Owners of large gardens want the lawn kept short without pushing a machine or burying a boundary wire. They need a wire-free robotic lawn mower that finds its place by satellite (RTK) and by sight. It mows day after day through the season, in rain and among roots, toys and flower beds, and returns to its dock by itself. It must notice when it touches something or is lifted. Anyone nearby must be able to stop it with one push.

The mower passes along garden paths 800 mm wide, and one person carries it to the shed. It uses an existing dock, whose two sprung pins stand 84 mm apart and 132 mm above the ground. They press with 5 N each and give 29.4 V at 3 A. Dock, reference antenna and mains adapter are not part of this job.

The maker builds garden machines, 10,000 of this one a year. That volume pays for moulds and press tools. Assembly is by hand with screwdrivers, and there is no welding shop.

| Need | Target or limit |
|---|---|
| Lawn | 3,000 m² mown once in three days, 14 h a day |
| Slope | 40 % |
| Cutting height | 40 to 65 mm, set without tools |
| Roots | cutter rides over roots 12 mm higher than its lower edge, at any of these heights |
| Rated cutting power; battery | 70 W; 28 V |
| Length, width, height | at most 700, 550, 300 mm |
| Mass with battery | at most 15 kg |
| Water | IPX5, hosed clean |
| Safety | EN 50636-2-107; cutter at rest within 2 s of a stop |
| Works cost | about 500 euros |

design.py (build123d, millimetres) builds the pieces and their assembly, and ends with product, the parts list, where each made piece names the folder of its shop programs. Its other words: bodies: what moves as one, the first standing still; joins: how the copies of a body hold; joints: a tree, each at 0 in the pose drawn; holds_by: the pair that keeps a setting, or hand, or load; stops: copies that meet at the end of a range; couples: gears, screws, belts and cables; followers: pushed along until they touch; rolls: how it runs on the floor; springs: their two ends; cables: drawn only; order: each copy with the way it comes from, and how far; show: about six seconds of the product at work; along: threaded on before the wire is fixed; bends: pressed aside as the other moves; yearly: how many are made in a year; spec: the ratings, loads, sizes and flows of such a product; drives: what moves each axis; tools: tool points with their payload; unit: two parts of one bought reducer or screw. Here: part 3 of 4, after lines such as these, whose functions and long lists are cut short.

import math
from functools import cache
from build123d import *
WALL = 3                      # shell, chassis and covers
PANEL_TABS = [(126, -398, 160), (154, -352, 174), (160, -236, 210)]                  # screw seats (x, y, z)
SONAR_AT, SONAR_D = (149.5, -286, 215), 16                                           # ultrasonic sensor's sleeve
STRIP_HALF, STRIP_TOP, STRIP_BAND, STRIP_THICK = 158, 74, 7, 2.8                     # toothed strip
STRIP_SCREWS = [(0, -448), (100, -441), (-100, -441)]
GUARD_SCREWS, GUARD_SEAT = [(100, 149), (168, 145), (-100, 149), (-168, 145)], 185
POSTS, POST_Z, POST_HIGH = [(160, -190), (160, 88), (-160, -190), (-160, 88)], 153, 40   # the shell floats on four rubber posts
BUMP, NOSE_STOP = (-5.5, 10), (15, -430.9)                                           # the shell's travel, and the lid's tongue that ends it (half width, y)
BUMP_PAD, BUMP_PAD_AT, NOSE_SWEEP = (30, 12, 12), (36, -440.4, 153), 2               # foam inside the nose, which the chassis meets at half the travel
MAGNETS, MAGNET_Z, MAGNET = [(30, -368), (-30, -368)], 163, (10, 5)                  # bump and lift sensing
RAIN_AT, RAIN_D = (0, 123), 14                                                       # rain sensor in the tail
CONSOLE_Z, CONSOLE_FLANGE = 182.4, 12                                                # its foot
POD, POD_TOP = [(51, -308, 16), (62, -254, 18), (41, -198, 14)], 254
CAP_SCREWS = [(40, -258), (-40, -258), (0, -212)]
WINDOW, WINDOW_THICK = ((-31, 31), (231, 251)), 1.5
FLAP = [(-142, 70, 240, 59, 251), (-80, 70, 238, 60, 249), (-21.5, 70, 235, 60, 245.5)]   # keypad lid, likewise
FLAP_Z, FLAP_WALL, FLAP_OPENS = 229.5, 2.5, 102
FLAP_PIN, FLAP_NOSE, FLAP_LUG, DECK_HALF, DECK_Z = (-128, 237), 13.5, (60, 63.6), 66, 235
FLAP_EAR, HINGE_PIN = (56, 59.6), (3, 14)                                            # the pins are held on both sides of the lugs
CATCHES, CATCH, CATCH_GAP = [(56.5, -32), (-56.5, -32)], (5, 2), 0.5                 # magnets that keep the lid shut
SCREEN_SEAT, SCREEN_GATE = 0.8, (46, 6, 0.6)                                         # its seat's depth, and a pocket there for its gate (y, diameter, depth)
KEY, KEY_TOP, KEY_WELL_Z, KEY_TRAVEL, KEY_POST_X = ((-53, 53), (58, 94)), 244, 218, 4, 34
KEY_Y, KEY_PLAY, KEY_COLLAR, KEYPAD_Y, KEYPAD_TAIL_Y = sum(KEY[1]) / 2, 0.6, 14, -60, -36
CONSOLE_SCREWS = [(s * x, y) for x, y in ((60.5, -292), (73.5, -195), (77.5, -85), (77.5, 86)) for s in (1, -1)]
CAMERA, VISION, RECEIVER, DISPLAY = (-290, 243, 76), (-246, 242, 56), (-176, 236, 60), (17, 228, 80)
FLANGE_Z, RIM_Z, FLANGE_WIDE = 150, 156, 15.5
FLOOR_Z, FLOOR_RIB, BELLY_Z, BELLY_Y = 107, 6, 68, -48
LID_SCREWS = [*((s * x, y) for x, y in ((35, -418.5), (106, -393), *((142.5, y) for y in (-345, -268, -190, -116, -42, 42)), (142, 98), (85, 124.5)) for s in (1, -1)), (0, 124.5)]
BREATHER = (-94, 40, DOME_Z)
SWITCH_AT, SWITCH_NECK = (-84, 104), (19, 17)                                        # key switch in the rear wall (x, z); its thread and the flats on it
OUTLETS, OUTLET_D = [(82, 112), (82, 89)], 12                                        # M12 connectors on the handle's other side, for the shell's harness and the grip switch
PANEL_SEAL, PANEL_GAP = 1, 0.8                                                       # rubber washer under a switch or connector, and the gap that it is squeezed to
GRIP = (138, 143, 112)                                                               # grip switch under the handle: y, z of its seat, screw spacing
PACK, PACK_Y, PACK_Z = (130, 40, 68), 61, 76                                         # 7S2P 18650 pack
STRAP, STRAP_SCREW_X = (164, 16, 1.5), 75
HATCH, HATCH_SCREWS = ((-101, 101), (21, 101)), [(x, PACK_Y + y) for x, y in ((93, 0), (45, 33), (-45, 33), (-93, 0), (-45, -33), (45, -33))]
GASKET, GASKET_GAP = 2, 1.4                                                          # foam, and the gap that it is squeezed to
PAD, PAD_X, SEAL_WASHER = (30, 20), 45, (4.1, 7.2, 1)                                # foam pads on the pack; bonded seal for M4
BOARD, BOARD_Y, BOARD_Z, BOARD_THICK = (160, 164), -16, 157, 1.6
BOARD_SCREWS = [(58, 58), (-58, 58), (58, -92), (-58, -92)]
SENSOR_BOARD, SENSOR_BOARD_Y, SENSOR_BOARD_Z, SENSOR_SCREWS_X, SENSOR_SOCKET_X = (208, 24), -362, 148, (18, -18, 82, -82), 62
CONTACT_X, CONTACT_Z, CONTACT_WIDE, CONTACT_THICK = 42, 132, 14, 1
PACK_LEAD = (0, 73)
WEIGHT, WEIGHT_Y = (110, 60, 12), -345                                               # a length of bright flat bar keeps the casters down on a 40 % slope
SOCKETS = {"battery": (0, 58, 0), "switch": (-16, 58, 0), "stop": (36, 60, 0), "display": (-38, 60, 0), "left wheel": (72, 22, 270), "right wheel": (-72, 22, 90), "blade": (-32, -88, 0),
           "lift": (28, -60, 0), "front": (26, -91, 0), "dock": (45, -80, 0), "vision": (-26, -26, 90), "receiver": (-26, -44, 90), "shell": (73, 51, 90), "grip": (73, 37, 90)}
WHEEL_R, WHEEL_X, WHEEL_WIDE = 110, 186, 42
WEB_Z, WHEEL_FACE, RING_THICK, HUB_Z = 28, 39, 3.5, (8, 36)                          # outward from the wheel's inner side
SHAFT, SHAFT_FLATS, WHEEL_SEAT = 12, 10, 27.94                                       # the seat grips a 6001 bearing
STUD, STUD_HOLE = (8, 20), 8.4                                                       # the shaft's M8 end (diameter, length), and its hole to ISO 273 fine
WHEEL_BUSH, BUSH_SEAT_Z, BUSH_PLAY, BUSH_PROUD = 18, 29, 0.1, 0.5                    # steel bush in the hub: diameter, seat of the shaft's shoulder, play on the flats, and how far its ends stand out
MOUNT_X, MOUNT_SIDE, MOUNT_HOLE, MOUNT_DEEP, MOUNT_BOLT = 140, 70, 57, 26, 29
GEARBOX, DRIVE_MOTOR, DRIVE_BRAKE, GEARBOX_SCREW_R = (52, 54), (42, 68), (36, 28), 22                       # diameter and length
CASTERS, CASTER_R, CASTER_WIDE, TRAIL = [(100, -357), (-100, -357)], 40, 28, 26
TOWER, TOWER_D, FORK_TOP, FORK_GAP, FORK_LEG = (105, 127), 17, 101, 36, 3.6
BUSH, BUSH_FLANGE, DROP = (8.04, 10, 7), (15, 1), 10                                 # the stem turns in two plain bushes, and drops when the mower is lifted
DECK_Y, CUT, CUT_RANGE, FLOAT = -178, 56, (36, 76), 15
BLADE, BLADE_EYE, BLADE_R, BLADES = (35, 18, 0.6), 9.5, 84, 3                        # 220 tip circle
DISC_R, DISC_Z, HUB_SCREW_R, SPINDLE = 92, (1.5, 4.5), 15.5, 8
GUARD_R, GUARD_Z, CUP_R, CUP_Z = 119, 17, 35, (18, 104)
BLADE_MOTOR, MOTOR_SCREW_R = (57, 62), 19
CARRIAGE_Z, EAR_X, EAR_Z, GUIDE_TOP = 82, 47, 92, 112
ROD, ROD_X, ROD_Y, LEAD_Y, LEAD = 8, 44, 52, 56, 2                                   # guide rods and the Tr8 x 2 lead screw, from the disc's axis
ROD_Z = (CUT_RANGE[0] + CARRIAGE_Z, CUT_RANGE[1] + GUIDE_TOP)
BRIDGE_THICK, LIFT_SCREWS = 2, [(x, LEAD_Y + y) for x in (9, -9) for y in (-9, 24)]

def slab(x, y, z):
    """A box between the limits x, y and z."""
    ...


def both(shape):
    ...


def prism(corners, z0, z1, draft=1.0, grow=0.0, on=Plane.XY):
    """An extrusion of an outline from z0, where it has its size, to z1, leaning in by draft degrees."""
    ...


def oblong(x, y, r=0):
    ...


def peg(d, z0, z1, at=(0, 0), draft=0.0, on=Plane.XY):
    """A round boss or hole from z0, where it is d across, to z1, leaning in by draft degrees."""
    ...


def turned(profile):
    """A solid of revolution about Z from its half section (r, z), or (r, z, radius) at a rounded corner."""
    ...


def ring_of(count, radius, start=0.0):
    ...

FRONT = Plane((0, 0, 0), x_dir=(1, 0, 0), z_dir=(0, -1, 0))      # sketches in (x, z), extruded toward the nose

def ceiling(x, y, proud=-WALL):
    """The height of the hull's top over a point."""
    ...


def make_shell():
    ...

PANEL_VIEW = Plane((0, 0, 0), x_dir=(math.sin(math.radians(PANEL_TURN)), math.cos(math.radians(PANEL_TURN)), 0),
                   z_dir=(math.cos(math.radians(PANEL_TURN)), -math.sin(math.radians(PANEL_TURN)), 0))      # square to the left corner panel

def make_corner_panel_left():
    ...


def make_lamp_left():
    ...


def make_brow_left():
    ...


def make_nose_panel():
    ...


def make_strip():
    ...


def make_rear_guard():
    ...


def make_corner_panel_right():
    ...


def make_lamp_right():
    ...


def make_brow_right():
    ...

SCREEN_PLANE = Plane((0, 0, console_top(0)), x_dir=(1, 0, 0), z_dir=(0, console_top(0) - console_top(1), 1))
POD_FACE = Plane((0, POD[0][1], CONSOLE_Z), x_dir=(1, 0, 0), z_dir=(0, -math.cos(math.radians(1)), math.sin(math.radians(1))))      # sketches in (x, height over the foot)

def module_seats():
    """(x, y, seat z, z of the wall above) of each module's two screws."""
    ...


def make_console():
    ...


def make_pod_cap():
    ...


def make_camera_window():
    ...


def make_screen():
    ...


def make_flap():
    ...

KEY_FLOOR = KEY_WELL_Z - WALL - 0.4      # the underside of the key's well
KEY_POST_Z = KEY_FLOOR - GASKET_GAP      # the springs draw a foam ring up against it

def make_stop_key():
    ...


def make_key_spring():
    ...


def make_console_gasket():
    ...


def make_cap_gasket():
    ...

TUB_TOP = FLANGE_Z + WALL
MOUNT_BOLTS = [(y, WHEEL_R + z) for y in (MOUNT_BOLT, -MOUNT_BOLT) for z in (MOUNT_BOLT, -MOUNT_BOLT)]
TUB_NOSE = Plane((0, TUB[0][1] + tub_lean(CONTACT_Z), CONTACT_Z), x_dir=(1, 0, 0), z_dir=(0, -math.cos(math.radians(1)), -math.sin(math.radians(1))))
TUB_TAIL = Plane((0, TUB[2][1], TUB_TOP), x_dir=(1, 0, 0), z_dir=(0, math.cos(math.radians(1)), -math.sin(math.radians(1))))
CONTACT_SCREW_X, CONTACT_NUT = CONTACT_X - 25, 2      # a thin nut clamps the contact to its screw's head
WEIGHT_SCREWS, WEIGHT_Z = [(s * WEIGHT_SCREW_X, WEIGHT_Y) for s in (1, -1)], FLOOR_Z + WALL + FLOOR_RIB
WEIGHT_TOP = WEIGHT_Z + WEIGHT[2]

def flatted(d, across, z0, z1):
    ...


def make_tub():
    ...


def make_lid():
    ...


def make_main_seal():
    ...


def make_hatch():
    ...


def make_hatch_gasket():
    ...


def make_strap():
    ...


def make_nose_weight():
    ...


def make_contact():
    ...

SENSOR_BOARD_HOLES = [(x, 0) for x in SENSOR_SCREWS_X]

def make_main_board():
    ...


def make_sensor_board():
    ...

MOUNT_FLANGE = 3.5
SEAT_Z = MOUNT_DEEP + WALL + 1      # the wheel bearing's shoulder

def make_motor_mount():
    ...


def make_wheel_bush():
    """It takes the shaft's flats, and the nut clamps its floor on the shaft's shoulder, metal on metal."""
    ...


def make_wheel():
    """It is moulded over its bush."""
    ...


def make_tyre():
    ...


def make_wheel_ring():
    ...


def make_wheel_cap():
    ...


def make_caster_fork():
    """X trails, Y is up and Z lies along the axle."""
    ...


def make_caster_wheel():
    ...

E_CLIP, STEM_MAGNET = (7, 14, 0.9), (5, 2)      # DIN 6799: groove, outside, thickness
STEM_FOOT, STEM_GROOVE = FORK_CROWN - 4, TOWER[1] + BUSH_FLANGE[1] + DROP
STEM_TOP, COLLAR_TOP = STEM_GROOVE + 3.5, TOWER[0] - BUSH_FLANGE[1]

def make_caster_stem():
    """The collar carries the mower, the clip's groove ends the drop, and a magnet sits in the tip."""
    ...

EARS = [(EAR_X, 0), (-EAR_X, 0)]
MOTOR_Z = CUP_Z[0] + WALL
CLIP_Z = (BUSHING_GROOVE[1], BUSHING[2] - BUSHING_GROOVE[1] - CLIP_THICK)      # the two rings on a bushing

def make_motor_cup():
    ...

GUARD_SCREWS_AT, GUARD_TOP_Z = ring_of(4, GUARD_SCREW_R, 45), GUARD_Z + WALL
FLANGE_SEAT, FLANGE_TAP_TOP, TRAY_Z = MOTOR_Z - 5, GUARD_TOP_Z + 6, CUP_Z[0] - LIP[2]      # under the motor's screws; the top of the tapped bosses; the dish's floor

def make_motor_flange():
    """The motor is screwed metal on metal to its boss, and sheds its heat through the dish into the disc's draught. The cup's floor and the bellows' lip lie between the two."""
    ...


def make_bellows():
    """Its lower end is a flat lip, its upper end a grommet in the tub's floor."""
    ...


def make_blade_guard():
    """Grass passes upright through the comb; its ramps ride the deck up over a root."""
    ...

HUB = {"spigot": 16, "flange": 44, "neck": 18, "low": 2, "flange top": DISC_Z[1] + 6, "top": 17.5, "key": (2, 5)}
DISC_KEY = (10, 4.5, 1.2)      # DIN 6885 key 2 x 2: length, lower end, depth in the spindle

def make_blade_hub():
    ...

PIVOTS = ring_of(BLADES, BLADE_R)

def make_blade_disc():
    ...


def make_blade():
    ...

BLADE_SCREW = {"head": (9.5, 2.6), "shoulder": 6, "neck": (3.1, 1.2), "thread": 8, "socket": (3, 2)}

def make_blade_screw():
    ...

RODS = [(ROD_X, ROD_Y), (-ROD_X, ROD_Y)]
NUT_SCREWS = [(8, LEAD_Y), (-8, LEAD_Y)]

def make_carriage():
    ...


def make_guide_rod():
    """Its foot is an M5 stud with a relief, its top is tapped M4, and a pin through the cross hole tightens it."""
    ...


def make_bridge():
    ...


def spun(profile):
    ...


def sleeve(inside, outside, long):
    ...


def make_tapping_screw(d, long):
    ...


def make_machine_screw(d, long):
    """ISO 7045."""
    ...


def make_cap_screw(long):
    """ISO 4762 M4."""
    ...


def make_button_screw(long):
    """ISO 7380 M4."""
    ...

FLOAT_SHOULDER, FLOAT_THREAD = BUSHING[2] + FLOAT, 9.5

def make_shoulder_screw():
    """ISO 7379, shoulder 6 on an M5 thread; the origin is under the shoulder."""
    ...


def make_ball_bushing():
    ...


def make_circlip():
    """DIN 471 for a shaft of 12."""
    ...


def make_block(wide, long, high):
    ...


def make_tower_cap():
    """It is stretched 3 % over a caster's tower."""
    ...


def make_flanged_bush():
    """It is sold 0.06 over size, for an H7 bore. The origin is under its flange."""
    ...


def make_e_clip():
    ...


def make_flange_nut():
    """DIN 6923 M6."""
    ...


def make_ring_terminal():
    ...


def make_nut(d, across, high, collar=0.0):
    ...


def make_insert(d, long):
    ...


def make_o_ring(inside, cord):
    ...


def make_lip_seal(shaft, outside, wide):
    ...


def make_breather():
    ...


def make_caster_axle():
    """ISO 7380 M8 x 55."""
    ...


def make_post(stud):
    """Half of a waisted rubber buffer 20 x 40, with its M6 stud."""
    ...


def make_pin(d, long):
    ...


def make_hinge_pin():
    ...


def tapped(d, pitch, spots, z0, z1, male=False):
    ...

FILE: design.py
def make_gearmotor():
    """Planetary gearbox, brushless motor with Hall cap, and brake; the origin is on the mounting face."""
    (box, box_long), (motor, motor_long), (brake, brake_long) = GEARBOX, DRIVE_MOTOR, DRIVE_BRAKE
    end = -box_long - motor_long
    tip = end - brake_long
    with BuildPart() as case:
        add(turned([(0, tip), (brake / 2 - 1.5, tip), (brake / 2, tip + 1.5), (brake / 2, end), (motor / 2 - 1.5, end), (motor / 2, end + 1.5), (motor / 2, -box_long), (box / 2, -box_long), (box / 2, -1), (box / 2 - 1, 0), (11, 0), (11, 2), (0, 2)]))
        add(slab((-7, 7), (motor / 2 - 2, motor / 2 + 4), (end + 2, end + 10)))      # socket of its lead
        with Locations((0, 0, 2)):
            Hole(SHAFT / 2 + 0.05, 22)
        with PolarLocations(GEARBOX_SCREW_R, 4):
            Hole(2, 10)
    return case.part


MOTOR_FACE_X = MOUNT_X + MOUNT_DEEP
SHAFT_Z = [WHEEL_X + z - MOTOR_FACE_X for z in (HUB_Z[0] - 0.5, BUSH_SEAT_Z)]      # the flats, from the motor's face; they run out clear of the bush, so that it seats on the shoulder alone


def make_wheel_shaft():
    """Its bearing slides on with retaining compound, so that no press force goes through the gearbox; the lip seal goes on over a fitting sleeve."""
    d, end, stud, tip = SHAFT - 0.03, SHAFT_Z[1], STUD[0] / 2, SHAFT_Z[1] + STUD[1]
    with BuildPart() as shaft:
        add(turned([(0, -19.9), (d / 2, -19.9), (d / 2, end - 1), (d / 2 - 0.4, end), (stud, end), (stud, tip - 0.8), (stud - 0.8, tip), (0, tip)]))
        add(both(slab((SHAFT_FLATS / 2, d), (-d, d), (SHAFT_Z[0], end))), mode=Mode.SUBTRACT)
    return shaft.part


def make_blade_motor():
    d, long = BLADE_MOTOR
    with BuildPart() as motor:
        add(turned([(0, -2), (12.5, -2), (12.5, 0), (d / 2, 0), (d / 2, long - 2), (d / 2 - 2, long), (0, long)]))
        add(slab((-7, 7), (12, 20), (long - 1, long + 5)))      # socket of its lead
        add(peg(10.1, -2, long - 6), mode=Mode.SUBTRACT)
        add([peg(4, 0, 9, at) for at in ring_of(4, MOTOR_SCREW_R, 45)], mode=Mode.SUBTRACT)
    return motor.part


def make_spindle():
    with BuildPart() as spindle:
        add([peg(10, HUB["top"], MOTOR_Z + BLADE_MOTOR[1] - 6.1), peg(SPINDLE - 0.02, HUB["low"] + 0.4, HUB["top"])])
        chamfer(spindle.edges().sort_by(Axis.Z)[0], 0.5)
        (long, low, deep), half = DISC_KEY, HUB["key"][0] / 2 - 0.01
        add(slab((SPINDLE / 2 - deep, SPINDLE), (-half, half), (low, low + long)), mode=Mode.SUBTRACT)
        add(peg(4, 0, HUB["low"] + 11), mode=Mode.SUBTRACT)
    return spindle.part


def make_lift_motor():
    """A worm gearmotor with its encoder; the origin is on the deck's axis, on the bridge."""
    with BuildPart() as motor:
        add(prism(oblong((-16, 16), (LEAD_Y - 15, LEAD_Y + 31), 3), 0, 22, 0))
        add(peg(24.4, -LEAD_Y - 72, -LEAD_Y - 30, (3, 12.5), on=FRONT))
        add([peg(8.1, 0, 16, (0, LEAD_Y)), *(peg(3, 0, 7, at) for at in LIFT_SCREWS)], mode=Mode.SUBTRACT)
    return motor.part


def make_lead_screw():
    return make_pin(8, ROD_Z[1] + BRIDGE_THICK + 15.9 - ROD_Z[0] + 6)


def make_lead_nut():
    with BuildPart() as nut:
        add([peg(22, -3.5, 0), peg(10.2, 0, 10)])
        with Locations((0, 0, 10)):
            Hole(4.05)
            with Locations([(x, 0) for x, _ in NUT_SCREWS]):
                Hole(1.5)
    return nut.part


def make_battery():
    with BuildPart() as pack:
        with BuildSketch():
            RectangleRounded(*PACK[:2], 6)
        extrude(amount=PACK[2])
        with Locations((PACK_LEAD[0], PACK_LEAD[1] - PACK_Y, PACK[2])):      # its socket
            Cylinder(4.5, 6)
    return pack.part


def module(seat, size, high, *extras):
    """A boxed board that hangs under two screws by its ears; the origin is between their seats."""
    span = seat[2] / 2
    with BuildPart() as part:
        add(prism(oblong((-span - 4, span + 4), (-4, 4), 2), -1.6, 0, 0))
        add(prism(oblong((-size[0] / 2, size[0] / 2), (-size[1] / 2, size[1] / 2), 2), *high, 0))
        if extras:
            add(extras)
        with Locations((span, 0), (-span, 0)):
            Hole(1.6, 2)
    return part.part


def make_camera():
    return module(CAMERA, (66, 20), (-13, 5), *(peg(d, 9, 13, (x, -2.5), on=FRONT) for x, d in ((-22, 10), (22, 10), (0, 6))))


def make_vision_computer():
    return module(VISION, (46, 52), (-8, 3), *(slab((x - 1, x + 1), (-22, 22), (-20, -7)) for x in range(-18, 19, 6)))


def make_receiver():
    return module(RECEIVER, (50, 40), (-9, 2))


def make_display():
    return module(DISPLAY, (70, 46), (-6, 4))


def make_antenna():
    return spun([(0, 0), (24, 0), (24, 1.6), (20, 1.6), (20, 5.5), (15, 5.5), (15, 9.5), (0, 9.5)])


def make_keypad():
    with BuildPart() as keypad:
        with BuildSketch():
            RectangleRounded(100, 66, 5)
        extrude(amount=1)
        with BuildSketch(Plane.XY.offset(1)):
            with GridLocations(23, 28, 4, 2):
                RectangleRounded(16, 16, 4)
        extrude(amount=0.6)
    return keypad.part

def make_stop_switch():
    """Its body, with an M12 neck through the well's floor; the origin is on that floor."""
    return spun([(2.55, 5), (6, 5), (6, PANEL_GAP + 2), (8.5, PANEL_GAP + 2), (8.5, PANEL_GAP), (6, PANEL_GAP), (6, -22), (0, -22), (0, -7.5), (2.55, -7.5)])


def make_switch_plunger():
    return spun([(0, -2), (2.5, -2), (2.5, 13), (0, 13)])


SWITCH_FACE, OUTLET_FACE = 12, 20      # how far each neck stands out from its shoulder


def make_main_switch():
    """The origin is on its shoulder, inside the wall."""
    with BuildPart() as switch:
        add([peg(25, -24, 0), flatted(*SWITCH_NECK, 0, SWITCH_FACE)])
        with Locations((0, 0, SWITCH_FACE)):
            Hole(4.05, 16)
    return switch.part


def make_switch_key():
    with BuildPart() as key:
        add([peg(8, SWITCH_FACE - 16, SWITCH_FACE + 4), prism(oblong((-8, 8), (SWITCH_FACE + 2, SWITCH_FACE + 24), 5), -2.5, 2.5, 0, on=FRONT)])
    return key.part


def make_outlet():
    """The origin is on its shoulder, inside the wall."""
    return spun([(0, -10), (7, -10), (7, -4), (9, -4), (9, 0), (OUTLET_D / 2, 0), (OUTLET_D / 2, OUTLET_FACE), (0, OUTLET_FACE)])


ELBOW_Z, ELBOW_LONG = OUTLET_FACE + 9, 20


def make_elbow_plug():
    """Its coupling nut turns alone; the lead leaves along X."""
    with BuildPart() as plug:
        add([peg(15, OUTLET_FACE - 7, OUTLET_FACE + 3), peg(13, OUTLET_FACE + 3, ELBOW_Z + 6), peg(10, 0, ELBOW_LONG, (0, ELBOW_Z), 3, Plane.YZ)])
        add(peg(OUTLET_D, OUTLET_FACE - 7, OUTLET_FACE), mode=Mode.SUBTRACT)
    return plug.part


def make_grip_switch():
    return module(GRIP, (100, 12), (-3, FLANGE_Z - GRIP[1]))


def make_sonar():
    """A sealed transducer in its sleeve; the origin is on the wall's outside."""
    r = SONAR_D / 2
    return spun([(0, -0.6), (r - 2.5, -0.6), (r - 2.5, 1.6), (r + 0.8, 1.6), (r + 0.8, 0.6), (r, 0.6), (r, -6), (r - 3, -12), (0, -12)])


def make_rain_sensor():
    with BuildPart() as sensor:
        add(turned([(0, -12), (RAIN_D / 2, -12), (RAIN_D / 2, 0.6), (RAIN_D / 2 + 1.5, 0.6), (RAIN_D / 2 + 1, 1.8), (0, 1.8)]))
        with Locations((3, 0, 2), (-3, 0, 2)):
            Cylinder(1.2, 2)
    return sensor.part


# ---------------------------------------------------------------- assembly
SIDES = (1, -1)      # left, right
DOWN = Rot(180, 0, 0)
DECK = Pos(0, DECK_Y, CUT)


def axle(side, x):
    """On the drive axle at x, with Z pointing outward."""
    return Plane((side * x, 0, WHEEL_R), x_dir=(0, side, 0), z_dir=(side, 0, 0)).location


def caster(at):
    return Plane((*at, 0), x_dir=(0, 1, 0), z_dir=(1, 0, 0)).location


def contact(side):
    """On the tub's nose at a contact's screw, with X pointing outward."""
    return TUB_NOSE.location * Pos(side * CONTACT_SCREW_X, 0, 0) * Rot(0, 0, 90 - 90 * side)


def tail(at, out=-WALL - PANEL_GAP):
    """On the tub's rear wall at (x, z), so far out from it; Y points down."""
    return TUB_TAIL.location * Pos(at[0], TUB_TOP - at[1] + (WALL / 2) * math.tan(math.radians(1)), out)


ELBOWS = [tail(at) * Rot(0, 0, turn) for at, turn in zip(OUTLETS, (-90, -135))]


if __name__ == "__main__":
    small_screw, long_small_screw, case_screw = make_tapping_screw(2.9, 9.5), make_tapping_screw(2.9, 13), make_tapping_screw(3.9, 13)
    cap_screw, button_screw, pan_screw_4, pan_screw_3 = make_cap_screw(12), make_button_screw(8), make_machine_screw(4, 12), make_machine_screw(3, 6)
    motor_screw, disc_screw, nut_8, thin_nut = make_button_screw(12), make_button_screw(10), make_nut(8, 13, 6.8, 2.4), make_nut(12, 18, 6)
    insert_4, insert_5, insert_6 = make_insert(4, 8), make_insert(5, 8), make_insert(6, 8)
    inner_608, outer_608, inner_6001, outer_6001 = sleeve(8, 12.5, 7), sleeve(13.1, 22, 7), sleeve(12, 17.1, 8), sleeve(17.7, 28, 8)
    mount, gearmotor, shaft, wheel, tyre, ring, cap = make_motor_mount(), make_gearmotor(), make_wheel_shaft(), make_wheel(), make_tyre(), make_wheel_ring(), make_wheel_cap()
    fork, caster_wheel, stem, blade, blade_screw, rod, strip = make_caster_fork(), make_caster_wheel(), make_caster_stem(), make_blade(), make_blade_screw(), make_guide_rod(), make_contact()
    hubs = [caster(at) * Pos(TRAIL, CASTER_R, 0) for at in CASTERS]
    hub_seats = [hub * Pos(0, 0, z) for hub in hubs for z in (-CASTER_WIDE / 2, CASTER_WIDE / 2 - 7)]
    pivots = [DECK * Rot(0, 0, 360 * k / BLADES) * Pos(BLADE_R, 0, 0) for k in range(BLADES)]
    bolts = [(s, y * s, z - WHEEL_R) for s in SIDES for y, z in MOUNT_BOLTS]
    bridge = Pos(0, DECK_Y, ROD_Z[1])
    bonded_seal, wide_washer, seal = sleeve(*SEAL_WASHER), sleeve(4.3, 12, 1), SEAL_WASHER[2]
    squeeze, panel_squeeze, panel_seal = (GASKET - GASKET_GAP) / 2, (PANEL_SEAL - PANEL_GAP) / 2, sleeve(12, 17, PANEL_SEAL)
    sensor_board = Pos(0, SENSOR_BOARD_Y, SENSOR_BOARD_Z) * DOWN
    assembly = Compound(children=[
        Location() * make_tub(),  # Tub-1
        Location() * make_lid(),  # Chassis lid-1
        Pos(0, 0, (TUB_TOP + RIM_Z) / 2) * make_main_seal(),  # Main seal-1
        *[Pos(*at, RIM_Z + WALL) * case_screw for at in LID_SCREWS],  # Lid screw
        Pos(BREATHER) * make_breather(),  # Breather-1
        Pos(BREATHER) * Pos(0, 0, -WALL - 6) * thin_nut,  # Breather nut-1
        tail(SWITCH_AT) * make_main_switch(),  # Main switch-1
        tail(SWITCH_AT) * make_switch_key(),  # Switch key-1
        tail(SWITCH_AT) * Pos(0, 0, -panel_squeeze) * sleeve(SWITCH_NECK[0], 25, PANEL_SEAL),  # Main switch seal-1
        tail(SWITCH_AT, 0) * make_nut(SWITCH_NECK[0], 22, 3),  # Main switch nut-1
        *[tail(at) * make_outlet() for at in OUTLETS],  # Outlet
        *[tail(at) * Pos(0, 0, -panel_squeeze) * panel_seal for at in OUTLETS],  # Outlet seal
        *[tail(at, 0) * thin_nut for at in OUTLETS],  # Outlet nut
        *[elbow * make_elbow_plug() for elbow in ELBOWS],  # Elbow plug
        Pos(0, *GRIP[:2]) * make_grip_switch(),  # Grip switch-1
        *[Pos(s * GRIP[2] / 2, GRIP[0], GRIP[1] - 1.6) * DOWN * small_screw for s in SIDES],  # Grip screw
        Pos(0, PACK_Y, PACK_Z) * make_battery(),  # Battery-1
        *[Pos(s * PAD_X, PACK_Y, PACK_Z + PACK[2] - squeeze) * make_block(*PAD, GASKET) for s in SIDES],  # Battery pad
        Pos(0, PACK_Y, PACK_Z - STRAP[2]) * make_strap(),  # Battery strap-1
        *[Pos(s * STRAP_SCREW_X, PACK_Y, PACK_Z - STRAP[2]) * DOWN * case_screw for s in SIDES],  # Strap screw
        Location() * make_hatch(),  # Battery hatch-1
        Pos(0, PACK_Y, BELLY_Z - (GASKET + GASKET_GAP) / 2) * make_hatch_gasket(),  # Hatch gasket-1
        *[Pos(*at, BELLY_Z) * DOWN * insert_4 for at in HATCH_SCREWS],  # Hatch insert
        *[Pos(*at, BELLY_Z - GASKET_GAP - WALL) * DOWN * pan_screw_4 for at in HATCH_SCREWS],  # Hatch screw
        Pos(0, BOARD_Y, BOARD_Z) * make_main_board(),  # Main board-1
        *[Pos(*at, BOARD_Z + BOARD_THICK) * small_screw for at in BOARD_SCREWS],  # Board screw
        sensor_board * make_sensor_board(),  # Sensor board-1
        *[sensor_board * Pos(*at, BOARD_THICK) * small_screw for at in SENSOR_BOARD_HOLES],  # Sensor board screw
        *[contact(s) * Pos(0, 0, seal + CONTACT_NUT) * strip for s in SIDES],  # Charging contact
        *[contact(s) * Pos(0, 0, seal + CONTACT_NUT + CONTACT_THICK) * make_machine_screw(4, 20) for s in SIDES],  # Contact screw
        *[contact(s) * Pos(0, 0, seal) * make_nut(4, 7, CONTACT_NUT) for s in SIDES],  # Contact thin nut
        *[contact(s) * bonded_seal for s in SIDES],  # Contact seal
        *[contact(s) * Pos(0, 0, -WALL - 1) * wide_washer for s in SIDES],  # Contact washer
        *[contact(s) * Pos(0, 0, -WALL - 1) * DOWN * make_nut(4, 7, 3.2) for s in SIDES],  # Contact nut
        *[contact(s) * Pos(0, 0, -WALL - 4.2) * DOWN * make_ring_terminal() for s in SIDES],  # Ring terminal
        *[contact(s) * Pos(0, 0, -WALL - 5) * DOWN * make_nut(4, 7, 3.2, 1.8) for s in SIDES],  # Terminal nut
        Pos(0, WEIGHT_Y, WEIGHT_Z) * make_nose_weight(),  # Nose weight-1
        *[Pos(*at, WEIGHT_TOP) * wide_washer for at in WEIGHT_SCREWS],  # Weight washer
        *[Pos(*at, WEIGHT_TOP + 1) * case_screw for at in WEIGHT_SCREWS],  # Weight screw
        *[axle(s, MOUNT_X) * mount for s in SIDES],  # Motor mount
        *[axle(s, MOUNT_X + 0.75) * make_o_ring(60, 2) for s in SIDES],  # Mount O-ring
        *[axle(s, MOUNT_X) * Pos(u, v, 0) * insert_4 for s, u, v in bolts],  # Mount insert
        *[axle(s, MOUNT_X + MOUNT_FLANGE) * Pos(u, v, 0) * make_cap_screw(10) for s, u, v in bolts],  # Mount bolt
        *[axle(s, MOTOR_FACE_X) * gearmotor for s in SIDES],  # Gearmotor
        *[axle(s, MOTOR_FACE_X) * shaft for s in SIDES],  # Wheel shaft
        *[axle(s, MOTOR_FACE_X + WALL) * Pos(*at, 0) * bonded_seal for s in SIDES for at in ring_of(4, GEARBOX_SCREW_R)],  # Gearmotor seal
        *[axle(s, MOTOR_FACE_X + WALL + seal) * Pos(*at, 0) * cap_screw for s in SIDES for at in ring_of(4, GEARBOX_SCREW_R)],  # Gearmotor screw
        *[axle(s, MOUNT_X + SEAT_Z) * outer_6001 for s in SIDES],  # Wheel bearing outer
        *[axle(s, MOUNT_X + SEAT_Z) * inner_6001 for s in SIDES],  # Wheel bearing inner
        *[axle(s, MOUNT_X + SEAT_Z + 8) * make_lip_seal(SHAFT - 0.5, 28.2, 7) for s in SIDES],  # Shaft seal
        *[axle(s, WHEEL_X) * make_wheel_bush() for s in SIDES],  # Wheel bush
        *[axle(s, WHEEL_X) * wheel for s in SIDES],  # Wheel
        *[axle(s, WHEEL_X) * tyre for s in SIDES],  # Tyre
        *[axle(s, WHEEL_X + WHEEL_FACE) * ring for s in SIDES],  # Wheel ring
        *[axle(s, WHEEL_X) * cap for s in SIDES],  # Wheel cap
        *[axle(s, WHEEL_X + HUB_Z[1]) * sleeve(8.4, 16, 1.6) for s in SIDES],  # Wheel washer
        *[axle(s, WHEEL_X + HUB_Z[1] + 1.6) * nut_8 for s in SIDES],  # Wheel nut
        *[caster(at) * fork for at in CASTERS],  # Caster fork
        *[Pos(*at, 0) * stem for at in CASTERS],  # Caster stem
        *[Pos(*at, z) * way * make_flanged_bush() for at in CASTERS for z, way in zip(TOWER, (DOWN, Location()))],  # Swivel bush
        *[Pos(*at, STEM_GROOVE) * make_e_clip() for at in CASTERS],  # Stem clip
        *[Pos(*at, STEM_TOP - STEM_MAGNET[1]) * sleeve(0, *STEM_MAGNET) for at in CASTERS],  # Stem magnet
        *[Pos(*at, TOWER[1] - 6) * make_tower_cap() for at in CASTERS],  # Tower cap
        *[hub * caster_wheel for hub in hubs],  # Caster wheel
        *[seat * outer_608 for seat in hub_seats],  # Caster bearing outer
        *[seat * inner_608 for seat in hub_seats],  # Caster bearing inner
        *[hub * Pos(0, 0, 7 - CASTER_WIDE / 2) * sleeve(8.2, 12, CASTER_WIDE - 14) for hub in hubs],  # Hub spacer
        *[hub * Pos(0, 0, z) * sleeve(8.2, 12, (FORK_GAP - CASTER_WIDE) / 2) for hub in hubs for z in (-FORK_GAP / 2, CASTER_WIDE / 2)],  # Caster spacer
        *[hub * Pos(0, 0, FORK_GAP / 2 + FORK_LEG) * make_caster_axle() for hub in hubs],  # Caster axle
        *[hub * Pos(0, 0, -FORK_GAP / 2 - FORK_LEG) * DOWN * nut_8 for hub in hubs],  # Axle nut
        DECK * make_bellows(),  # Deck bellows-1
        *[Pos(x, DECK_Y + y, ROD_Z[0]) * insert_5 for x, y in RODS],  # Rod insert
        *[Pos(x, DECK_Y + y, ROD_Z[0]) * rod for x, y in RODS],  # Guide rod
        bridge * make_bridge(),  # Lift bridge-1
        *[bridge * Pos(*at, BRIDGE_THICK) * button_screw for at in RODS],  # Bridge screw
        bridge * Pos(0, 0, BRIDGE_THICK) * make_lift_motor(),  # Lift motor-1
        *[bridge * Pos(*at, 0) * DOWN * pan_screw_3 for at in LIFT_SCREWS],  # Lift motor screw
        Pos(0, DECK_Y + LEAD_Y, ROD_Z[0] - 6) * make_lead_screw(),  # Lead screw-1
        DECK * make_carriage(),  # Lift carriage-1
        DECK * Pos(0, LEAD_Y, CARRIAGE_Z) * make_lead_nut(),  # Lead nut-1
        *[DECK * Pos(*at, CARRIAGE_Z + WALL) * pan_screw_3 for at in NUT_SCREWS],  # Lead nut screw
        *[DECK * Pos(*at, EAR_Z) * insert_5 for at in EARS],  # Carriage insert
        *[DECK * Pos(*at, EAR_Z) * make_shoulder_screw() for at in EARS],  # Float pin
        DECK * make_motor_cup(),  # Motor cup-1
        *[DECK * Pos(*at, EAR_Z) * make_ball_bushing() for at in EARS],  # Float bushing
        *[DECK * Pos(*at, EAR_Z + z) * make_circlip() for z in CLIP_Z for at in EARS],  # Bushing clip
        DECK * Pos(0, 0, MOTOR_Z - 0.75) * make_o_ring(50, 2),  # Cup O-ring-1
        DECK * Pos(0, 0, MOTOR_Z) * make_blade_motor(),  # Blade motor-1
        DECK * make_motor_flange(),  # Motor flange-1
        *[DECK * Pos(*at, FLANGE_SEAT) * DOWN * motor_screw for at in ring_of(4, MOTOR_SCREW_R, 45)],  # Blade motor screw
        DECK * make_blade_guard(),  # Blade guard-1
        *[DECK * Pos(*at, GUARD_Z - 1) * wide_washer for at in GUARD_SCREWS_AT],  # Blade guard washer
        *[DECK * Pos(*at, GUARD_Z - 1) * DOWN * disc_screw for at in GUARD_SCREWS_AT],  # Blade guard screw
        DECK * make_spindle(),  # Blade spindle-1
        DECK * Pos(SPINDLE / 2 - DISC_KEY[2] + HUB["key"][0] / 2, 0, DISC_KEY[1]) * make_block(HUB["key"][0], HUB["key"][0], DISC_KEY[0]),  # Hub key-1
        DECK * make_blade_hub(),  # Blade hub-1
        DECK * Pos(0, 0, HUB["low"] - 1) * wide_washer,  # Hub washer-1
        DECK * Pos(0, 0, HUB["low"] - 1) * DOWN * button_screw,  # Hub screw-1
        DECK * make_blade_disc(),  # Blade disc-1
        *[DECK * Pos(*at, DISC_Z[0] - 1) * wide_washer for at in ring_of(3, HUB_SCREW_R, 60)],  # Disc washer
        *[DECK * Pos(*at, DISC_Z[0] - 1) * DOWN * disc_screw for at in ring_of(3, HUB_SCREW_R, 60)],  # Disc screw
        *[pivot * Pos(0, 0, DISC_Z[0]) * DOWN * insert_4 for pivot in pivots],  # Blade insert
        *[pivot * blade for pivot in pivots],  # Blade
        *[pivot * blade_screw for pivot in pivots],  # Blade screw
        Location() * make_console(),  # Console-1
        Pos(0, 0, CONSOLE_Z - GASKET) * make_console_gasket(),  # Console gasket-1
        *[Pos(*at, CONSOLE_Z + WALL) * case_screw for at in CONSOLE_SCREWS],  # Console screw
        Pos(0, 0, POD_TOP - squeeze) * make_cap_gasket(),  # Cap gasket-1
        Location() * make_pod_cap(),  # Pod cap-1
        *[Pos(*at, POD_TOP - WALL) * DOWN * long_small_screw for at in CAP_SCREWS],  # Cap screw
        POD_FACE.location * Pos(0, sum(WINDOW[1]) / 2 - CONSOLE_Z, -WINDOW_THICK - 0.5) * make_camera_window(),  # Camera window-1
        Pos(0, *CAMERA[:2]) * make_camera(),  # Stereo camera-1
        Pos(0, *VISION[:2]) * make_vision_computer(),  # Vision computer-1
        Pos(0, *RECEIVER[:2]) * make_receiver(),  # RTK receiver-1
        Pos(0, *DISPLAY[:2]) * make_display(),  # Display-1
        *[Pos(x, y, z - 1.6) * DOWN * small_screw for x, y, z, _ in module_seats()],  # Module screw
        Pos(0, POD[1][1], POD_TOP) * make_antenna(),  # RTK antenna-1
        SCREEN_PLANE.location * Pos(0, 0, -SCREEN_SEAT) * make_screen(),  # Display window-1
        Pos(0, KEYPAD_Y, DECK_Z) * make_keypad(),  # Keypad-1
        Location() * make_flap(),  # Keypad lid-1
        *[Pos(s * (FLAP[0][1] - 0.2 - HINGE_PIN[1]), *FLAP_PIN) * Rot(0, 90 * s, 0) * make_hinge_pin() for s in SIDES],  # Hinge pin
        *[Pos(*at, z) * sleeve(0, *CATCH) for z in (DECK_Z - CATCH[1], DECK_Z + CATCH_GAP) for at in CATCHES],  # Lid magnet
        Location() * make_stop_key(),  # Stop key-1
        *[Pos(s * KEY_POST_X, KEY_Y, KEY_WELL_Z) * make_key_spring() for s in SIDES],  # Key spring
        *[Pos(s * KEY_POST_X, KEY_Y, KEY_POST_Z - squeeze) * sleeve(7, 12, GASKET) for s in SIDES],  # Key seal
        *[Pos(s * KEY_POST_X, KEY_Y, KEY_POST_Z - 1) * wide_washer for s in SIDES],  # Key washer
        *[Pos(s * KEY_POST_X, KEY_Y, KEY_POST_Z - 1) * DOWN * make_tapping_screw(3.5, 13) for s in SIDES],  # Key screw
        Pos(0, KEY_Y, KEY_WELL_Z) * make_stop_switch(),  # Stop switch-1
        Pos(0, KEY_Y, KEY_WELL_Z) * make_switch_plunger(),  # Switch plunger-1
        Pos(0, KEY_Y, KEY_WELL_Z - panel_squeeze) * panel_seal,  # Switch seal-1
        Pos(0, KEY_Y, KEY_FLOOR - 6) * thin_nut,  # Switch nut-1
        Location() * make_shell(),  # Shell-1
        Location() * make_corner_panel_left(),  # Corner panel left-1
        Location() * make_corner_panel_right(),  # Corner panel right-1
        *[Pos(s * x, y, z - 2.5) * DOWN * small_screw for s in SIDES for x, y, z in PANEL_TABS],  # Panel screw
        Location() * make_lamp_left(),  # Lamp insert left-1
        Location() * make_lamp_right(),  # Lamp insert right-1
        Location() * make_brow_left(),  # Brow left-1
        Location() * make_brow_right(),  # Brow right-1
        Location() * make_nose_panel(),  # Nose panel-1
        Location() * make_strip(),  # Toothed strip-1
        *[Pos(*at, STRIP_TOP - 5.5) * DOWN * small_screw for at in STRIP_SCREWS],  # Strip screw
        Location() * make_rear_guard(),  # Rear guard-1
        *[Pos(*at, GUARD_SEAT) * DOWN * insert_4 for at in GUARD_SCREWS],  # Guard insert
        *[Pos(*at, GUARD_SEAT - WALL) * DOWN * pan_screw_4 for at in GUARD_SCREWS],  # Guard screw
        *[Pos(s * SONAR_AT[0], *SONAR_AT[1:]) * Rot(90, 0, 0) * make_sonar() for s in SIDES],  # Ultrasonic sensor
        Pos(*RAIN_AT, ceiling(RAIN_AT[0], RAIN_AT[1] - RAIN_D / 2 - 1.5, 0) - 0.6) * make_rain_sensor(),  # Rain sensor-1
        *[Pos(*at, MAGNET_Z) * sleeve(0, *MAGNET) for at in MAGNETS],  # Bump magnet
        *[Pos(s * BUMP_PAD_AT[0], *BUMP_PAD_AT[1:]) * Rot(-90, s * -NOSE_SWEEP, 0) * make_block(*BUMP_PAD) for s in SIDES],  # Bump pad
        *[Pos(*at, POST_Z + POST_HIGH) * DOWN * insert_6 for at in POSTS],  # Post insert
        *[Pos(*at, POST_Z) * make_post(12) for at in POSTS],  # Shell post
        *[Pos(*at, POST_Z + POST_HIGH) * DOWN * make_post(8) for at in POSTS],  # Shell post head
        *[Pos(*at, FLANGE_Z) * DOWN * make_flange_nut() for at in POSTS],  # Post nut
    ])


# ---------------------------------------------------------------- product
def copies(name, *numbers):
    """Copy names: one number n means 1 to n."""
    return [f"{name}-{k}" for k in (range(1, numbers[0] + 1) if len(numbers) == 1 else numbers)]


def made(material, finish, *names, **more):
    return {name: {"folder": name.lower().replace(" ", "_"), "material": material, "finish": finish, **more} for name in names}


def bought(what, *names, **more):
    return {name: {"bought": what, **more} for name in names}


def stainless(what, *names):
    return bought(what, *names, finish="stainless steel", material="stainless steel 304")


def put(names, way=None, travel=30, **more):
    return {"put": [names] if isinstance(names, str) else names, **({"from": list(way), "travel": travel} if way else {}), **more}


def lead(d, *points, finish="black rubber"):
    """A cable through points on the chassis, or (body, point); at each it runs toward the next."""
    points = [p if isinstance(p[0], str) else ("chassis", p) for p in points]
    ways = [Vector(points[min(k + 1, len(points) - 1)][1]) - Vector(points[max(k - 1, 0)][1]) for k in range(len(points))]
    return {"d": d, "finish": finish, "through": [[body, list(at), [round(v, 3) for v in way.normalized()]] for (body, at), way in zip(points, ways)]}


def socket(name, over=12):
    """The way down into a socket of the main board."""
    x, y, _ = SOCKETS[name]
    return (x, y, BOARD_Z + BOARD_THICK + 8 + over), (x, y, BOARD_Z + BOARD_THICK + 8)


def side_socket(name):
    """The way into a socket that faces the board's edge, where the lid leaves no room for an upright plug."""
    x, y, _ = SOCKETS[name]
    return [(x + math.copysign(out, x), y, BOARD_Z + BOARD_THICK + 4) for out in (18, 9)]


UP, UNDER, AHEAD, BEHIND, LEFT, RIGHT = (0, 0, 1), (0, 0, -1), (0, -1, 0), (0, 1, 0), (1, 0, 0), (-1, 0, 0)
WHITE, DARK, BLACK = "#f2f2f2 plastic", "#2e2e30 plastic", "black plastic"
NAMES = {1: "left", 2: "right"}
GEARMOTOR = "brushless gear motor 52 mm, 24 V 25 W, planetary 100:1, 36 rpm, 4 N m, with Hall sensors, a long flatted shaft and a spring-applied brake of 0.06 N m, 20 to 30 V, 3 W"
SPINDLE_MOTOR = "brushless motor 57 mm, 24 V 70 W, 3000 rpm, with Hall sensors and sealed bearings"
LIFT_UNIT = "worm gear motor 24 V 3 W, 120 rpm, with encoder, Tr8x2 lead screw and flange nut"
STOP_SWITCH = "sealed push switch M12, two break contacts that open at 1 mm of 5, 30 V 2 A"
MAIN_SWITCH = "sealed key switch 19 mm, 30 V 10 A, with its nut and lead; the key comes out when it is off"
BUFFER = "rubber buffer 20 x 40, waisted, with two M6 studs"
panel_way, nose_out, nose_in, tail_out, tail_in = (tuple(round(v, 4) for v in way) for way in (PANEL_VIEW.z_dir, TUB_NOSE.z_dir, -TUB_NOSE.z_dir, TUB_TAIL.z_dir, -TUB_TAIL.z_dir))
HARNESS_FORK = (73, 131, 198)


def drive_steps(k):
    """The bearing goes into the mount first, and centres the gearbox before that is screwed tight."""
    out = LEFT if k == 1 else RIGHT
    inward, four = tuple(-v for v in out), range(4 * k - 3, 4 * k + 1)
    return [{"group": f"drive {k}", "steps": [put(f"Motor mount-{k}"), put([f"Wheel bearing outer-{k}", f"Wheel bearing inner-{k}"], out), put([f"Gearmotor-{k}", f"Wheel shaft-{k}"], inward, 120),
                                              put(copies("Gearmotor seal", *four), out), put(copies("Gearmotor screw", *four), out), put(f"Shaft seal-{k}", out, 70), put(f"Mount O-ring-{k}", inward, 140)]},
            put(copies("Mount insert", *four), out), put(f"@drive {k}", out, 140), put(copies("Mount bolt", *four), out)]


def wheel_steps(k):
    """The wheel comes from the mould with its bush; its nut is tightened to 9 N m."""
    out = LEFT if k == 1 else RIGHT
    return [{"group": f"wheel {k}", "steps": [put(f"Wheel bush-{k}"), put(f"Wheel-{k}", out), put(f"Tyre-{k}", out, 50)]}, put(f"@wheel {k}", out, 60),
            *(put(f"{name}-{k}", out, 40) for name in ("Wheel washer", "Wheel nut", "Wheel ring", "Wheel cap"))]


def caster_steps(k):
    a, b = 2 * k - 1, 2 * k
    bearing = lambda name, n: [f"{name} bearing outer-{n}", f"{name} bearing inner-{n}"]
    return [put(f"Swivel bush-{a}", UNDER), put(f"Swivel bush-{b}", UP),
            {"group": f"caster wheel {k}", "steps": [put(f"Caster wheel-{k}"), put(bearing("Caster", a), RIGHT), put(f"Hub spacer-{k}", LEFT), put(bearing("Caster", b), LEFT),
                                                     put(f"Caster spacer-{a}", RIGHT), put(f"Caster spacer-{b}", LEFT)]},
            {"group": f"caster {k}", "steps": [put(f"Caster fork-{k}"), put(f"Caster stem-{k}", UP), put(f"Stem magnet-{k}", UP), put(f"@caster wheel {k}", UNDER, 70),
                                               put(f"Caster axle-{k}", LEFT, 60), put(f"Axle nut-{k}", RIGHT)]},
            put(f"@caster {k}", UNDER, 50), put(f"Stem clip-{k}", RIGHT, 12), put(f"Tower cap-{k}", UP)]


def wheel_joints(k):
    (x, y), side = CASTERS[k - 1], NAMES[k]
    return [{"name": f"{side} wheel", "type": "hinge", "on": "chassis", "moves": f"{side} wheel", "at": [SIDES[k - 1] * WHEEL_X, 0, WHEEL_R], "axis": [1, 0, 0]},
            {"name": f"{side} swivel", "type": "turn-slide", "on": "chassis", "moves": f"{side} fork", "at": [x, y, TOWER[0]], "axis": [0, 0, 1], "range": [-DROP, 0], "holds_by": "load", "lifted": True},
            {"name": f"{side} caster", "type": "hinge", "on": f"{side} fork", "moves": f"{side} caster", "at": [x, y + TRAIL, CASTER_R], "axis": [1, 0, 0]}]


product = {
    "name": "Wire-free RTK robotic lawn mower",
    "yearly": 10000,
    "pieces": {
        **made("ABS", "#f2f2f2 paint", "Shell", "Nose panel"),
        **made("ASA", WHITE, "Pod cap", "Wheel ring"),
        **made("ASA", DARK, "Corner panel left", "Corner panel right", "Brow left", "Brow right", "Toothed strip", "Rear guard", "Console", "Keypad lid", "Wheel cap"),
        **made("ASA", "#d8231c plastic", "Stop key"),
        **made("PC", "#55585c plastic", "Lamp insert left", "Lamp insert right"),
        **made("PC", "#c3c5c8 plastic", "Display window"),
        **made("acrylic", "clear", "Camera window"),
        **made("PP-GF30", BLACK, "Tub", "Chassis lid", "Battery hatch", "Wheel", "Motor cup", "Blade guard"),
        **made("PA6-GF30", BLACK, "Motor mount", "Caster fork", "Blade disc"),
        **made("acetal (POM)", BLACK, "Caster wheel"),
        **made("acetal (POM)", "white plastic", "Lift carriage"),
        **made("rubber NR", "#262626 rubber", "Tyre"),
        **made("rubber EPDM", "black rubber", "Deck bellows"),
        **made("aluminium A380", "aluminium", "Motor flange"),
        **made("foam", "black rubber", "Hatch gasket", "Console gasket", "Cap gasket"),
        **made("stainless steel 304", "stainless steel", "Battery strap", "Lift bridge", "Caster stem"),
        **made("sintered stainless steel", "stainless steel", "Wheel bush"),
        **made("stainless spring steel 301", "stainless steel", "Key spring"),
        **made("stainless steel 304", "stainless steel", "Blade screw", threads=tapped(4, 0.7, [(0, 0)], DISC_Z[0] + BLADE_SCREW["neck"][1], DISC_Z[0] + BLADE_SCREW["thread"], True)),
        **made("stainless steel 303", "stainless steel", "Guide rod"),
        **made("stainless steel 420", "stainless steel", "Blade"),
        **made("mild steel S235", "zinc steel", "Nose weight"),
        **made("aluminium 6061-T6", "aluminium", "Blade hub"),
        **made("phosphor bronze", "nickel", "Charging contact"),
        **made("FR4", "green", "Main board", "Sensor board"),

        **bought(GEARMOTOR, "Gearmotor", finish="blackened steel", grams=1300, threads=tapped(4, 0.7, ring_of(4, GEARBOX_SCREW_R), 0, -10)),
        **bought(GEARMOTOR, "Wheel shaft", finish="steel", grams=80, threads=tapped(STUD[0], 1.25, [(0, 0)], SHAFT_Z[1] + 3, SHAFT_Z[1] + STUD[1], True)),
        **bought(SPINDLE_MOTOR, "Blade motor", finish="blackened steel", grams=730, threads=tapped(4, 0.7, ring_of(4, MOTOR_SCREW_R, 45), 0, 9)),
        **bought(SPINDLE_MOTOR, "Blade spindle", finish="steel", grams=45, threads=tapped(4, 0.7, [(0, 0)], HUB["low"] + 0.4, HUB["low"] + 11)),
        **bought(LIFT_UNIT, "Lift motor", finish="zinc steel", grams=170, threads=tapped(3, 0.5, LIFT_SCREWS, 0, 7)),
        **bought(LIFT_UNIT, "Lead screw", finish="stainless steel", grams=32),
        **bought(LIFT_UNIT, "Lead nut", finish="brass", grams=13, threads=tapped(3, 0.5, [(x, 0) for x, _ in NUT_SCREWS], 0, -3.5)),
        **bought("lithium-ion battery pack 28 V 5.7 Ah, 7S2P 18650, with protection board, thermistor and fuse", "Battery", finish="#24569b plastic", grams=900),
        **bought("stereo camera module 5 V 1 W with LED lamp", "Stereo camera", finish=BLACK, grams=55),
        **bought("vision computer module 5 V 3 W with heat sink", "Vision computer", finish="aluminium", grams=75),
        **bought("RTK receiver module 5 V 1 W with correction radio, 4G, Wi-Fi and Bluetooth", "RTK receiver", finish="tin", grams=40),
        **bought("dual-band GNSS patch antenna 48 mm", "RTK antenna", finish="#d9cfb8 plastic", grams=45),
        **bought("LCD module 2.8 inch 5 V 0.5 W with keypad input", "Display", finish=BLACK, grams=40),
        **bought("self-adhesive membrane keypad, 8 keys", "Keypad", finish="grey plastic", grams=9),
        **bought("sealed ultrasonic sensor 16 mm, 5 V", "Ultrasonic sensor", finish=BLACK, grams=8),
        **bought("rain sensor with two stainless pins", "Rain sensor", finish=BLACK, grams=5),
        **bought(STOP_SWITCH, "Stop switch", finish=BLACK, grams=9, threads=tapped(12, 0.75, [(0, 0)], 0, -12, True)),
        **bought(STOP_SWITCH, "Switch plunger", finish="red plastic", grams=1),
        **bought(MAIN_SWITCH, "Main switch", finish=BLACK, grams=35, threads=tapped(SWITCH_NECK[0], 1, [(0, 0)], 0, SWITCH_FACE, True)),
        **bought(MAIN_SWITCH, "Switch key", finish="red plastic", grams=5),
        **bought("panel nut M19x1", "Main switch nut", finish="nickel", material="brass C360", threads=tapped(SWITCH_NECK[0], 1, [(0, 0)], 0, 3)),
        **bought("sealed pressure strip switch 100 x 12, one make contact, 30 V 0.1 A, with its lead", "Grip switch", finish="black rubber", grams=18),
        **bought("panel connector M12, 5 poles, IP67, rear mounting, with its lead", "Outlet", finish="nickel", grams=18, threads=tapped(OUTLET_D, 1, [(0, 0)], 0, OUTLET_FACE, True)),
        **bought("moulded elbow plug M12, 5 poles, IP67", "Elbow plug", finish=BLACK, grams=14, threads=tapped(OUTLET_D, 1, [(0, 0)], OUTLET_FACE - 7, OUTLET_FACE)),
        **bought("EPDM washer 12 x 17 x 1", "Switch seal", "Outlet seal", finish="black rubber", material="rubber EPDM"),
        **bought("EPDM washer 19 x 25 x 1", "Main switch seal", finish="black rubber", material="rubber EPDM"),
        **bought("crimp ring terminal M4", "Ring terminal", finish="tin", material="copper"),
        **bought("flanged polymer plain bearing 8 x 10 x 7", "Swivel bush", finish="grey plastic", material="acetal (POM)"),
        **bought("self-adhesive microcellular polyurethane pad 30 x 12 x 12", "Bump pad", finish="#d9c58a rubber", material="foam"),
        **{name: {"bought": BUFFER, "finish": "black rubber", "material": "rubber NR", "grams": 12, "threads": tapped(6, 1, [(0, 0)], 0, -stud, True)} for name, stud in (("Shell post", 12), ("Shell post head", 8))},
        **bought("rubber end cap 16.5 x 23", "Tower cap", finish="black rubber", material="rubber EPDM"),
        **bought("self-adhesive foam pad 30 x 20 x 2", "Battery pad", finish="black rubber", material="foam"),
        **bought("closed-cell foam washer 7 x 12 x 2", "Key seal", finish="black rubber", material="foam"),
        **stainless("bonded sealing washer M4", "Gearmotor seal", "Contact seal"),
        **bought("closed-cell silicone sponge cord 4 mm, joined to a ring", "Main seal", finish="white rubber", material="silicone"),
        **bought("shaft seal 12 x 28 x 7", "Shaft seal", finish="black rubber", material="rubber NBR"),
        **bought("ORING 60x2", "Mount O-ring"),
        **bought("ORING 50x2", "Cup O-ring"),
        **bought("linear ball bushing LM6LUU, 6 x 12 x 35", "Float bushing", finish="steel", grams=15),
        **bought("circlip DIN 471 12 x 1", "Bushing clip", finish="blackened steel", flexible=True),
        **stainless("parallel key DIN 6885 2 x 2 x 10", "Hub key"),
        **bought("BEARING 6001-2RS", "Wheel bearing outer", "Wheel bearing inner", finish="steel"),
        **bought("BEARING 608-2RS", "Caster bearing outer", "Caster bearing inner", finish="steel"),
        **stainless("ISO7380 M8x55", "Caster axle"),
        **{name: {"bought": f"bearing spacer 8.2 x 12 x {long}", "finish": "stainless steel", "material": "stainless steel 304"} for name, long in (("Caster spacer", 4), ("Hub spacer", 14))},
        **bought("hardened and ground shoulder screw ISO 7379 6 x 50, M5", "Float pin", finish="steel", threads=tapped(5, 0.8, [(0, 0)], 0, -FLOAT_THREAD, True)),
        **stainless("wide washer DIN 9021 M4", "Hub washer", "Disc washer", "Key washer", "Blade guard washer", "Contact washer", "Weight washer"),
        **stainless("DIN6799 7", "Stem clip"),
        **stainless("knurled pin 3 x 14", "Hinge pin"),
        **bought("MAGNET 5x2", "Lid magnet", "Stem magnet"),
        **bought("MAGNET 10x5", "Bump magnet"),
        **bought("membrane vent plug M12, IP67", "Breather", finish=BLACK, material="PA6", threads=tapped(12, 1.5, [(0, 0)], 0, -10, True)),
        **bought("ISO4035 M12x1.5", "Breather nut"),
        **bought("ISO4035 M12x1", "Outlet nut"),
        **bought("ISO4035 M12x0.75", "Switch nut"),
        **stainless("TAPPING 3.9x13", "Lid screw", "Strap screw", "Console screw", "Weight screw"),
        **stainless("TAPPING 3.5x13", "Key screw"),
        **stainless("TAPPING 2.9x9.5", "Board screw", "Sensor board screw", "Module screw", "Panel screw", "Strip screw", "Grip screw"),
        **stainless("TAPPING 2.9x13", "Cap screw"),
        # Machine screws without a nylon-insert nut, the blade screws, float pins and guide rods go in with thread locker, which no join names
        **stainless("ISO7045 M4x12", "Hatch screw", "Guard screw"),
        **{name: {"bought": what, "finish": "nickel", "material": "brass C360"}
           for name, what in (("Contact screw", "ISO7045 M4x20"), ("Contact thin nut", "ISO4035 M4"), ("Contact nut", "ISO4032 M4"), ("Terminal nut", "ISO10511 M4"))},
        **stainless("ISO7045 M3x6", "Lift motor screw", "Lead nut screw"),
        **stainless("ISO4762 M4x10", "Mount bolt"),
        **stainless("ISO4762 M4x12", "Gearmotor screw"),
        **stainless("ISO7380 M4x8", "Bridge screw", "Hub screw"),
        **stainless("ISO7380 M4x10", "Disc screw", "Blade guard screw"),
        **stainless("ISO7380 M4x12", "Blade motor screw"),
        **bought("serrated flange nut DIN 6923 M6", "Post nut", finish="stainless steel", material="stainless steel 304", threads=tapped(6, 1, [(0, 0)], 0, 6)),      # it runs on freely, and doesn't twist the post
        **stainless("ISO7040 M8", "Wheel nut", "Axle nut"),
        **stainless("ISO7089 M8", "Wheel washer"),
        **bought("INSERT M4x8", "Hatch insert", "Blade insert", "Guard insert", "Mount insert"),
        **bought("INSERT M5x8", "Rod insert", "Carriage insert"),
        **bought("INSERT M6x8", "Post insert"),
    },
    "bodies": {
        "chassis": ["Tub-1"],
        "shell": [*(f"{name}-1" for name in ("Shell", "Nose panel", "Toothed strip", "Rear guard", "Rain sensor")), *(f"{name} {side}-1" for name in ("Corner panel", "Lamp insert", "Brow") for side in NAMES.values()),
                  *(copy for name, count in (("Panel screw", 6), ("Strip screw", 3), ("Guard insert", 4), ("Guard screw", 4), ("Ultrasonic sensor", 2), ("Bump magnet", 2), ("Bump pad", 2), ("Post insert", 4), ("Shell post head", 4))
                    for copy in copies(name, count))],
        **{f"{side} wheel": [f"{name}-{k}" for name in ("Wheel shaft", "Wheel bearing inner", "Wheel bush", "Wheel", "Tyre", "Wheel ring", "Wheel cap", "Wheel washer", "Wheel nut")] for k, side in NAMES.items()},
        **{f"{side} fork": [*(f"{name}-{k}" for name in ("Caster fork", "Caster stem", "Stem clip", "Stem magnet", "Hub spacer", "Caster axle", "Axle nut")),
                            *(f"{name}-{n}" for name in ("Caster bearing inner", "Caster spacer") for n in (2 * k - 1, 2 * k))] for k, side in NAMES.items()},
        **{f"{side} caster": [f"Caster wheel-{k}", *copies("Caster bearing outer", 2 * k - 1, 2 * k)] for k, side in NAMES.items()},
        "lead screw": ["Lead screw-1"],
        "carriage": ["Lift carriage-1", "Lead nut-1", *copies("Lead nut screw", 2), *copies("Carriage insert", 2), *copies("Float pin", 2)],
        "deck": ["Motor cup-1", "Motor flange-1", "Blade guard-1", "Blade motor-1", "Cup O-ring-1", "Deck bellows-1", *copies("Float bushing", 2),
                 *(copy for name in ("Blade motor screw", "Blade guard washer", "Blade guard screw", "Bushing clip") for copy in copies(name, 4))],
        "disc": ["Blade spindle-1", "Hub key-1", "Blade hub-1", "Hub washer-1", "Hub screw-1", "Blade disc-1", *copies("Disc washer", 3), *copies("Disc screw", 3),
                 *copies("Blade insert", BLADES), *copies("Blade screw", BLADES)],
        **{f"blade {k}": [f"Blade-{k}"] for k in range(1, BLADES + 1)},
        "keypad lid": ["Keypad lid-1", *copies("Hinge pin", 2), *copies("Lid magnet", 3, 4)],
        "stop key": ["Stop key-1", *copies("Key seal", 2), *copies("Key washer", 2), *copies("Key screw", 2)],
        "plunger": ["Switch plunger-1"],
        "switch key": ["Switch key-1"],
    },
    "joins": [
        *([f"{name}-{k}", host, "press"] for name, count, host in (("Hatch insert", 6, "Tub-1"), ("Rod insert", 2, "Tub-1"), ("Mount insert", 8, "Tub-1"), ("Swivel bush", 4, "Tub-1"),
          ("Carriage insert", 2, "Lift carriage-1"), ("Blade insert", BLADES, "Blade disc-1"), ("Guard insert", 4, "Shell-1"), ("Post insert", 4, "Shell-1"),
          ("Hinge pin", 2, "Keypad lid-1")) for k in range(1, count + 1)),
        *([f"{a}-{k}", f"{b}-{k}", how] for a, b, how in (("Wheel bearing outer", "Motor mount", "press"), ("Shaft seal", "Motor mount", "press"), ("Wheel bearing inner", "Wheel shaft", "glue"),
          ("Wheel", "Wheel bush", "overmould"), ("Tyre", "Wheel", "press"), ("Wheel cap", "Wheel", "snap"), ("Caster stem", "Caster fork", "press"), ("Stem clip", "Caster stem", "snap"), ("Stem magnet", "Caster stem", "glue")) for k in NAMES),
        *([f"Tower cap-{k}", "Tub-1", "press"] for k in NAMES), ["Hub key-1", "Blade spindle-1", "press"],
        *([f"Bushing clip-{n}", f"Float bushing-{2 - n % 2}", "snap"] for n in range(1, 5)),
        *([f"Battery pad-{k}", "Battery-1", "glue"] for k in NAMES),
        *([f"Lid magnet-{n}", "Console-1" if n < 3 else "Keypad lid-1", "glue"] for n in range(1, 5)),
        *([f"Caster bearing outer-{n}", f"Caster wheel-{(n + 1) // 2}", "press"] for n in range(1, 5)),
        *([f"{name}-1", host, "glue"] for name, host in (("Brow left", "Shell-1"), ("Brow right", "Shell-1"), ("Nose panel", "Shell-1"), ("Lamp insert left", "Corner panel left-1"),
          ("Lamp insert right", "Corner panel right-1"), ("Camera window", "Console-1"), ("Display window", "Console-1"), ("Keypad", "Console-1"), ("RTK antenna", "Console-1"), ("Rain sensor", "Shell-1"),
          ("Console gasket", "Console-1"))),
        *([f"{name}-{k}", "Shell-1", "glue"] for name in ("Bump magnet", "Bump pad", "Ultrasonic sensor") for k in NAMES),
    ],
    "joints": [
        *wheel_joints(1), *wheel_joints(2),
        # The shell is the bumper. Its rubber posts bend, about 5 N a mm in all, and bring it back; they give sideways and upward too.
        {"name": "bumper", "type": "slide", "on": "chassis", "moves": "shell", "at": [*POSTS[0], POST_Z + POST_HIGH / 2], "axis": [0, 1, 0], "range": list(BUMP), "holds_by": "load"},
        {"name": "lift", "type": "slide", "on": "chassis", "moves": "carriage", "at": [0, DECK_Y + ROD_Y, CUT + CARRIAGE_Z], "axis": [0, 0, 1], "range": [h - CUT for h in CUT_RANGE]},
        {"name": "lead screw", "type": "hinge", "on": "chassis", "moves": "lead screw", "at": [0, DECK_Y + LEAD_Y, ROD_Z[1]], "axis": [0, 0, 1]},
        # The ground lifts the deck and its weight brings it back; above a cut of 66 the tub ends the float early, where the guard is higher than the bumper's sill.
        {"name": "float", "type": "slide", "on": "carriage", "moves": "deck", "at": [0, DECK_Y, CUT + EAR_Z], "axis": [0, 0, 1], "range": [0, FLOAT], "holds_by": "load"},
        {"name": "disc", "type": "hinge", "on": "deck", "moves": "disc", "at": [0, DECK_Y, CUT + MOTOR_Z], "axis": [0, 0, 1]},
        *({"name": f"blade {k + 1}", "type": "hinge", "on": "disc", "moves": f"blade {k + 1}", "at": [x, DECK_Y + y, CUT], "axis": [0, 0, 1]} for k, (x, y) in enumerate(PIVOTS)),
        # A hand swings the lid; two pairs of magnets keep it shut, and open it leans past its hinge
        {"name": "keypad lid", "type": "hinge", "on": "chassis", "moves": "keypad lid", "at": [0, *FLAP_PIN], "axis": [1, 0, 0], "range": [0, FLAP_OPENS], "holds_by": "hand"},
        {"name": "stop key", "type": "slide", "on": "chassis", "moves": "stop key", "at": [0, KEY_Y, KEY_WELL_Z], "axis": [0, 0, -1], "range": [0, KEY_TRAVEL]},
        {"name": "stop switch", "type": "slide", "on": "chassis", "moves": "plunger", "at": [0, KEY_Y, KEY_WELL_Z], "axis": [0, 0, -1], "range": [0, KEY_TRAVEL + 1]},
        {"name": "main switch", "type": "hinge", "on": "chassis", "moves": "switch key", "at": list(tail(SWITCH_AT).position), "axis": list(TUB_TAIL.z_dir), "range": [0, 90], "holds_by": ["Switch key-1", "Main switch-1"]},
    ],
    "followers": [{"joint": "stop switch", "between": ["Switch plunger-1", "Stop key-1"], "toward": -1}],
    "bends": [["Deck bellows-1", "Tub-1"], *([f"Bump pad-{k}", other] for k in NAMES for other in ("Tub-1", "Chassis lid-1"))],
    "couples": [{"follows": "lead screw", "drive": "lift", "ratio": -360 / LEAD, "between": ["Lead screw-1", "Lead nut-1"], "unit": True}],
    "stops": [{"joint": "lift", "at": CUT_RANGE[0] - CUT, "between": ["Lift carriage-1", "Tub-1"]}, {"joint": "lift", "at": CUT_RANGE[1] - CUT, "between": ["Lift carriage-1", "Lift bridge-1"]},
              {"joint": "float", "at": 0, "between": ["Float bushing-1", "Lift carriage-1"]}, {"joint": "float", "at": FLOAT, "between": ["Float bushing-1", "Float pin-1"]},
              *({"joint": f"{side} swivel.slide", "at": at, "between": [f"{name}-{k}", f"Swivel bush-{2 * k - (not at)}"]} for k, side in NAMES.items() for at, name in ((0, "Caster stem"), (-DROP, "Stem clip"))),
              {"joint": "bumper", "at": BUMP[0], "between": ["Rear guard-1", "Tub-1"]}, {"joint": "bumper", "at": BUMP[1], "between": ["Shell-1", "Chassis lid-1"]},
              {"joint": "keypad lid", "at": 0, "between": ["Keypad lid-1", "Console-1"]}, {"joint": "keypad lid", "at": FLAP_OPENS, "between": ["Keypad lid-1", "Console-1"]},
              {"joint": "stop key", "at": 0, "between": ["Key seal-1", "Console-1"]}, {"joint": "stop key", "at": KEY_TRAVEL, "between": ["Stop key-1", "Console-1"]}],
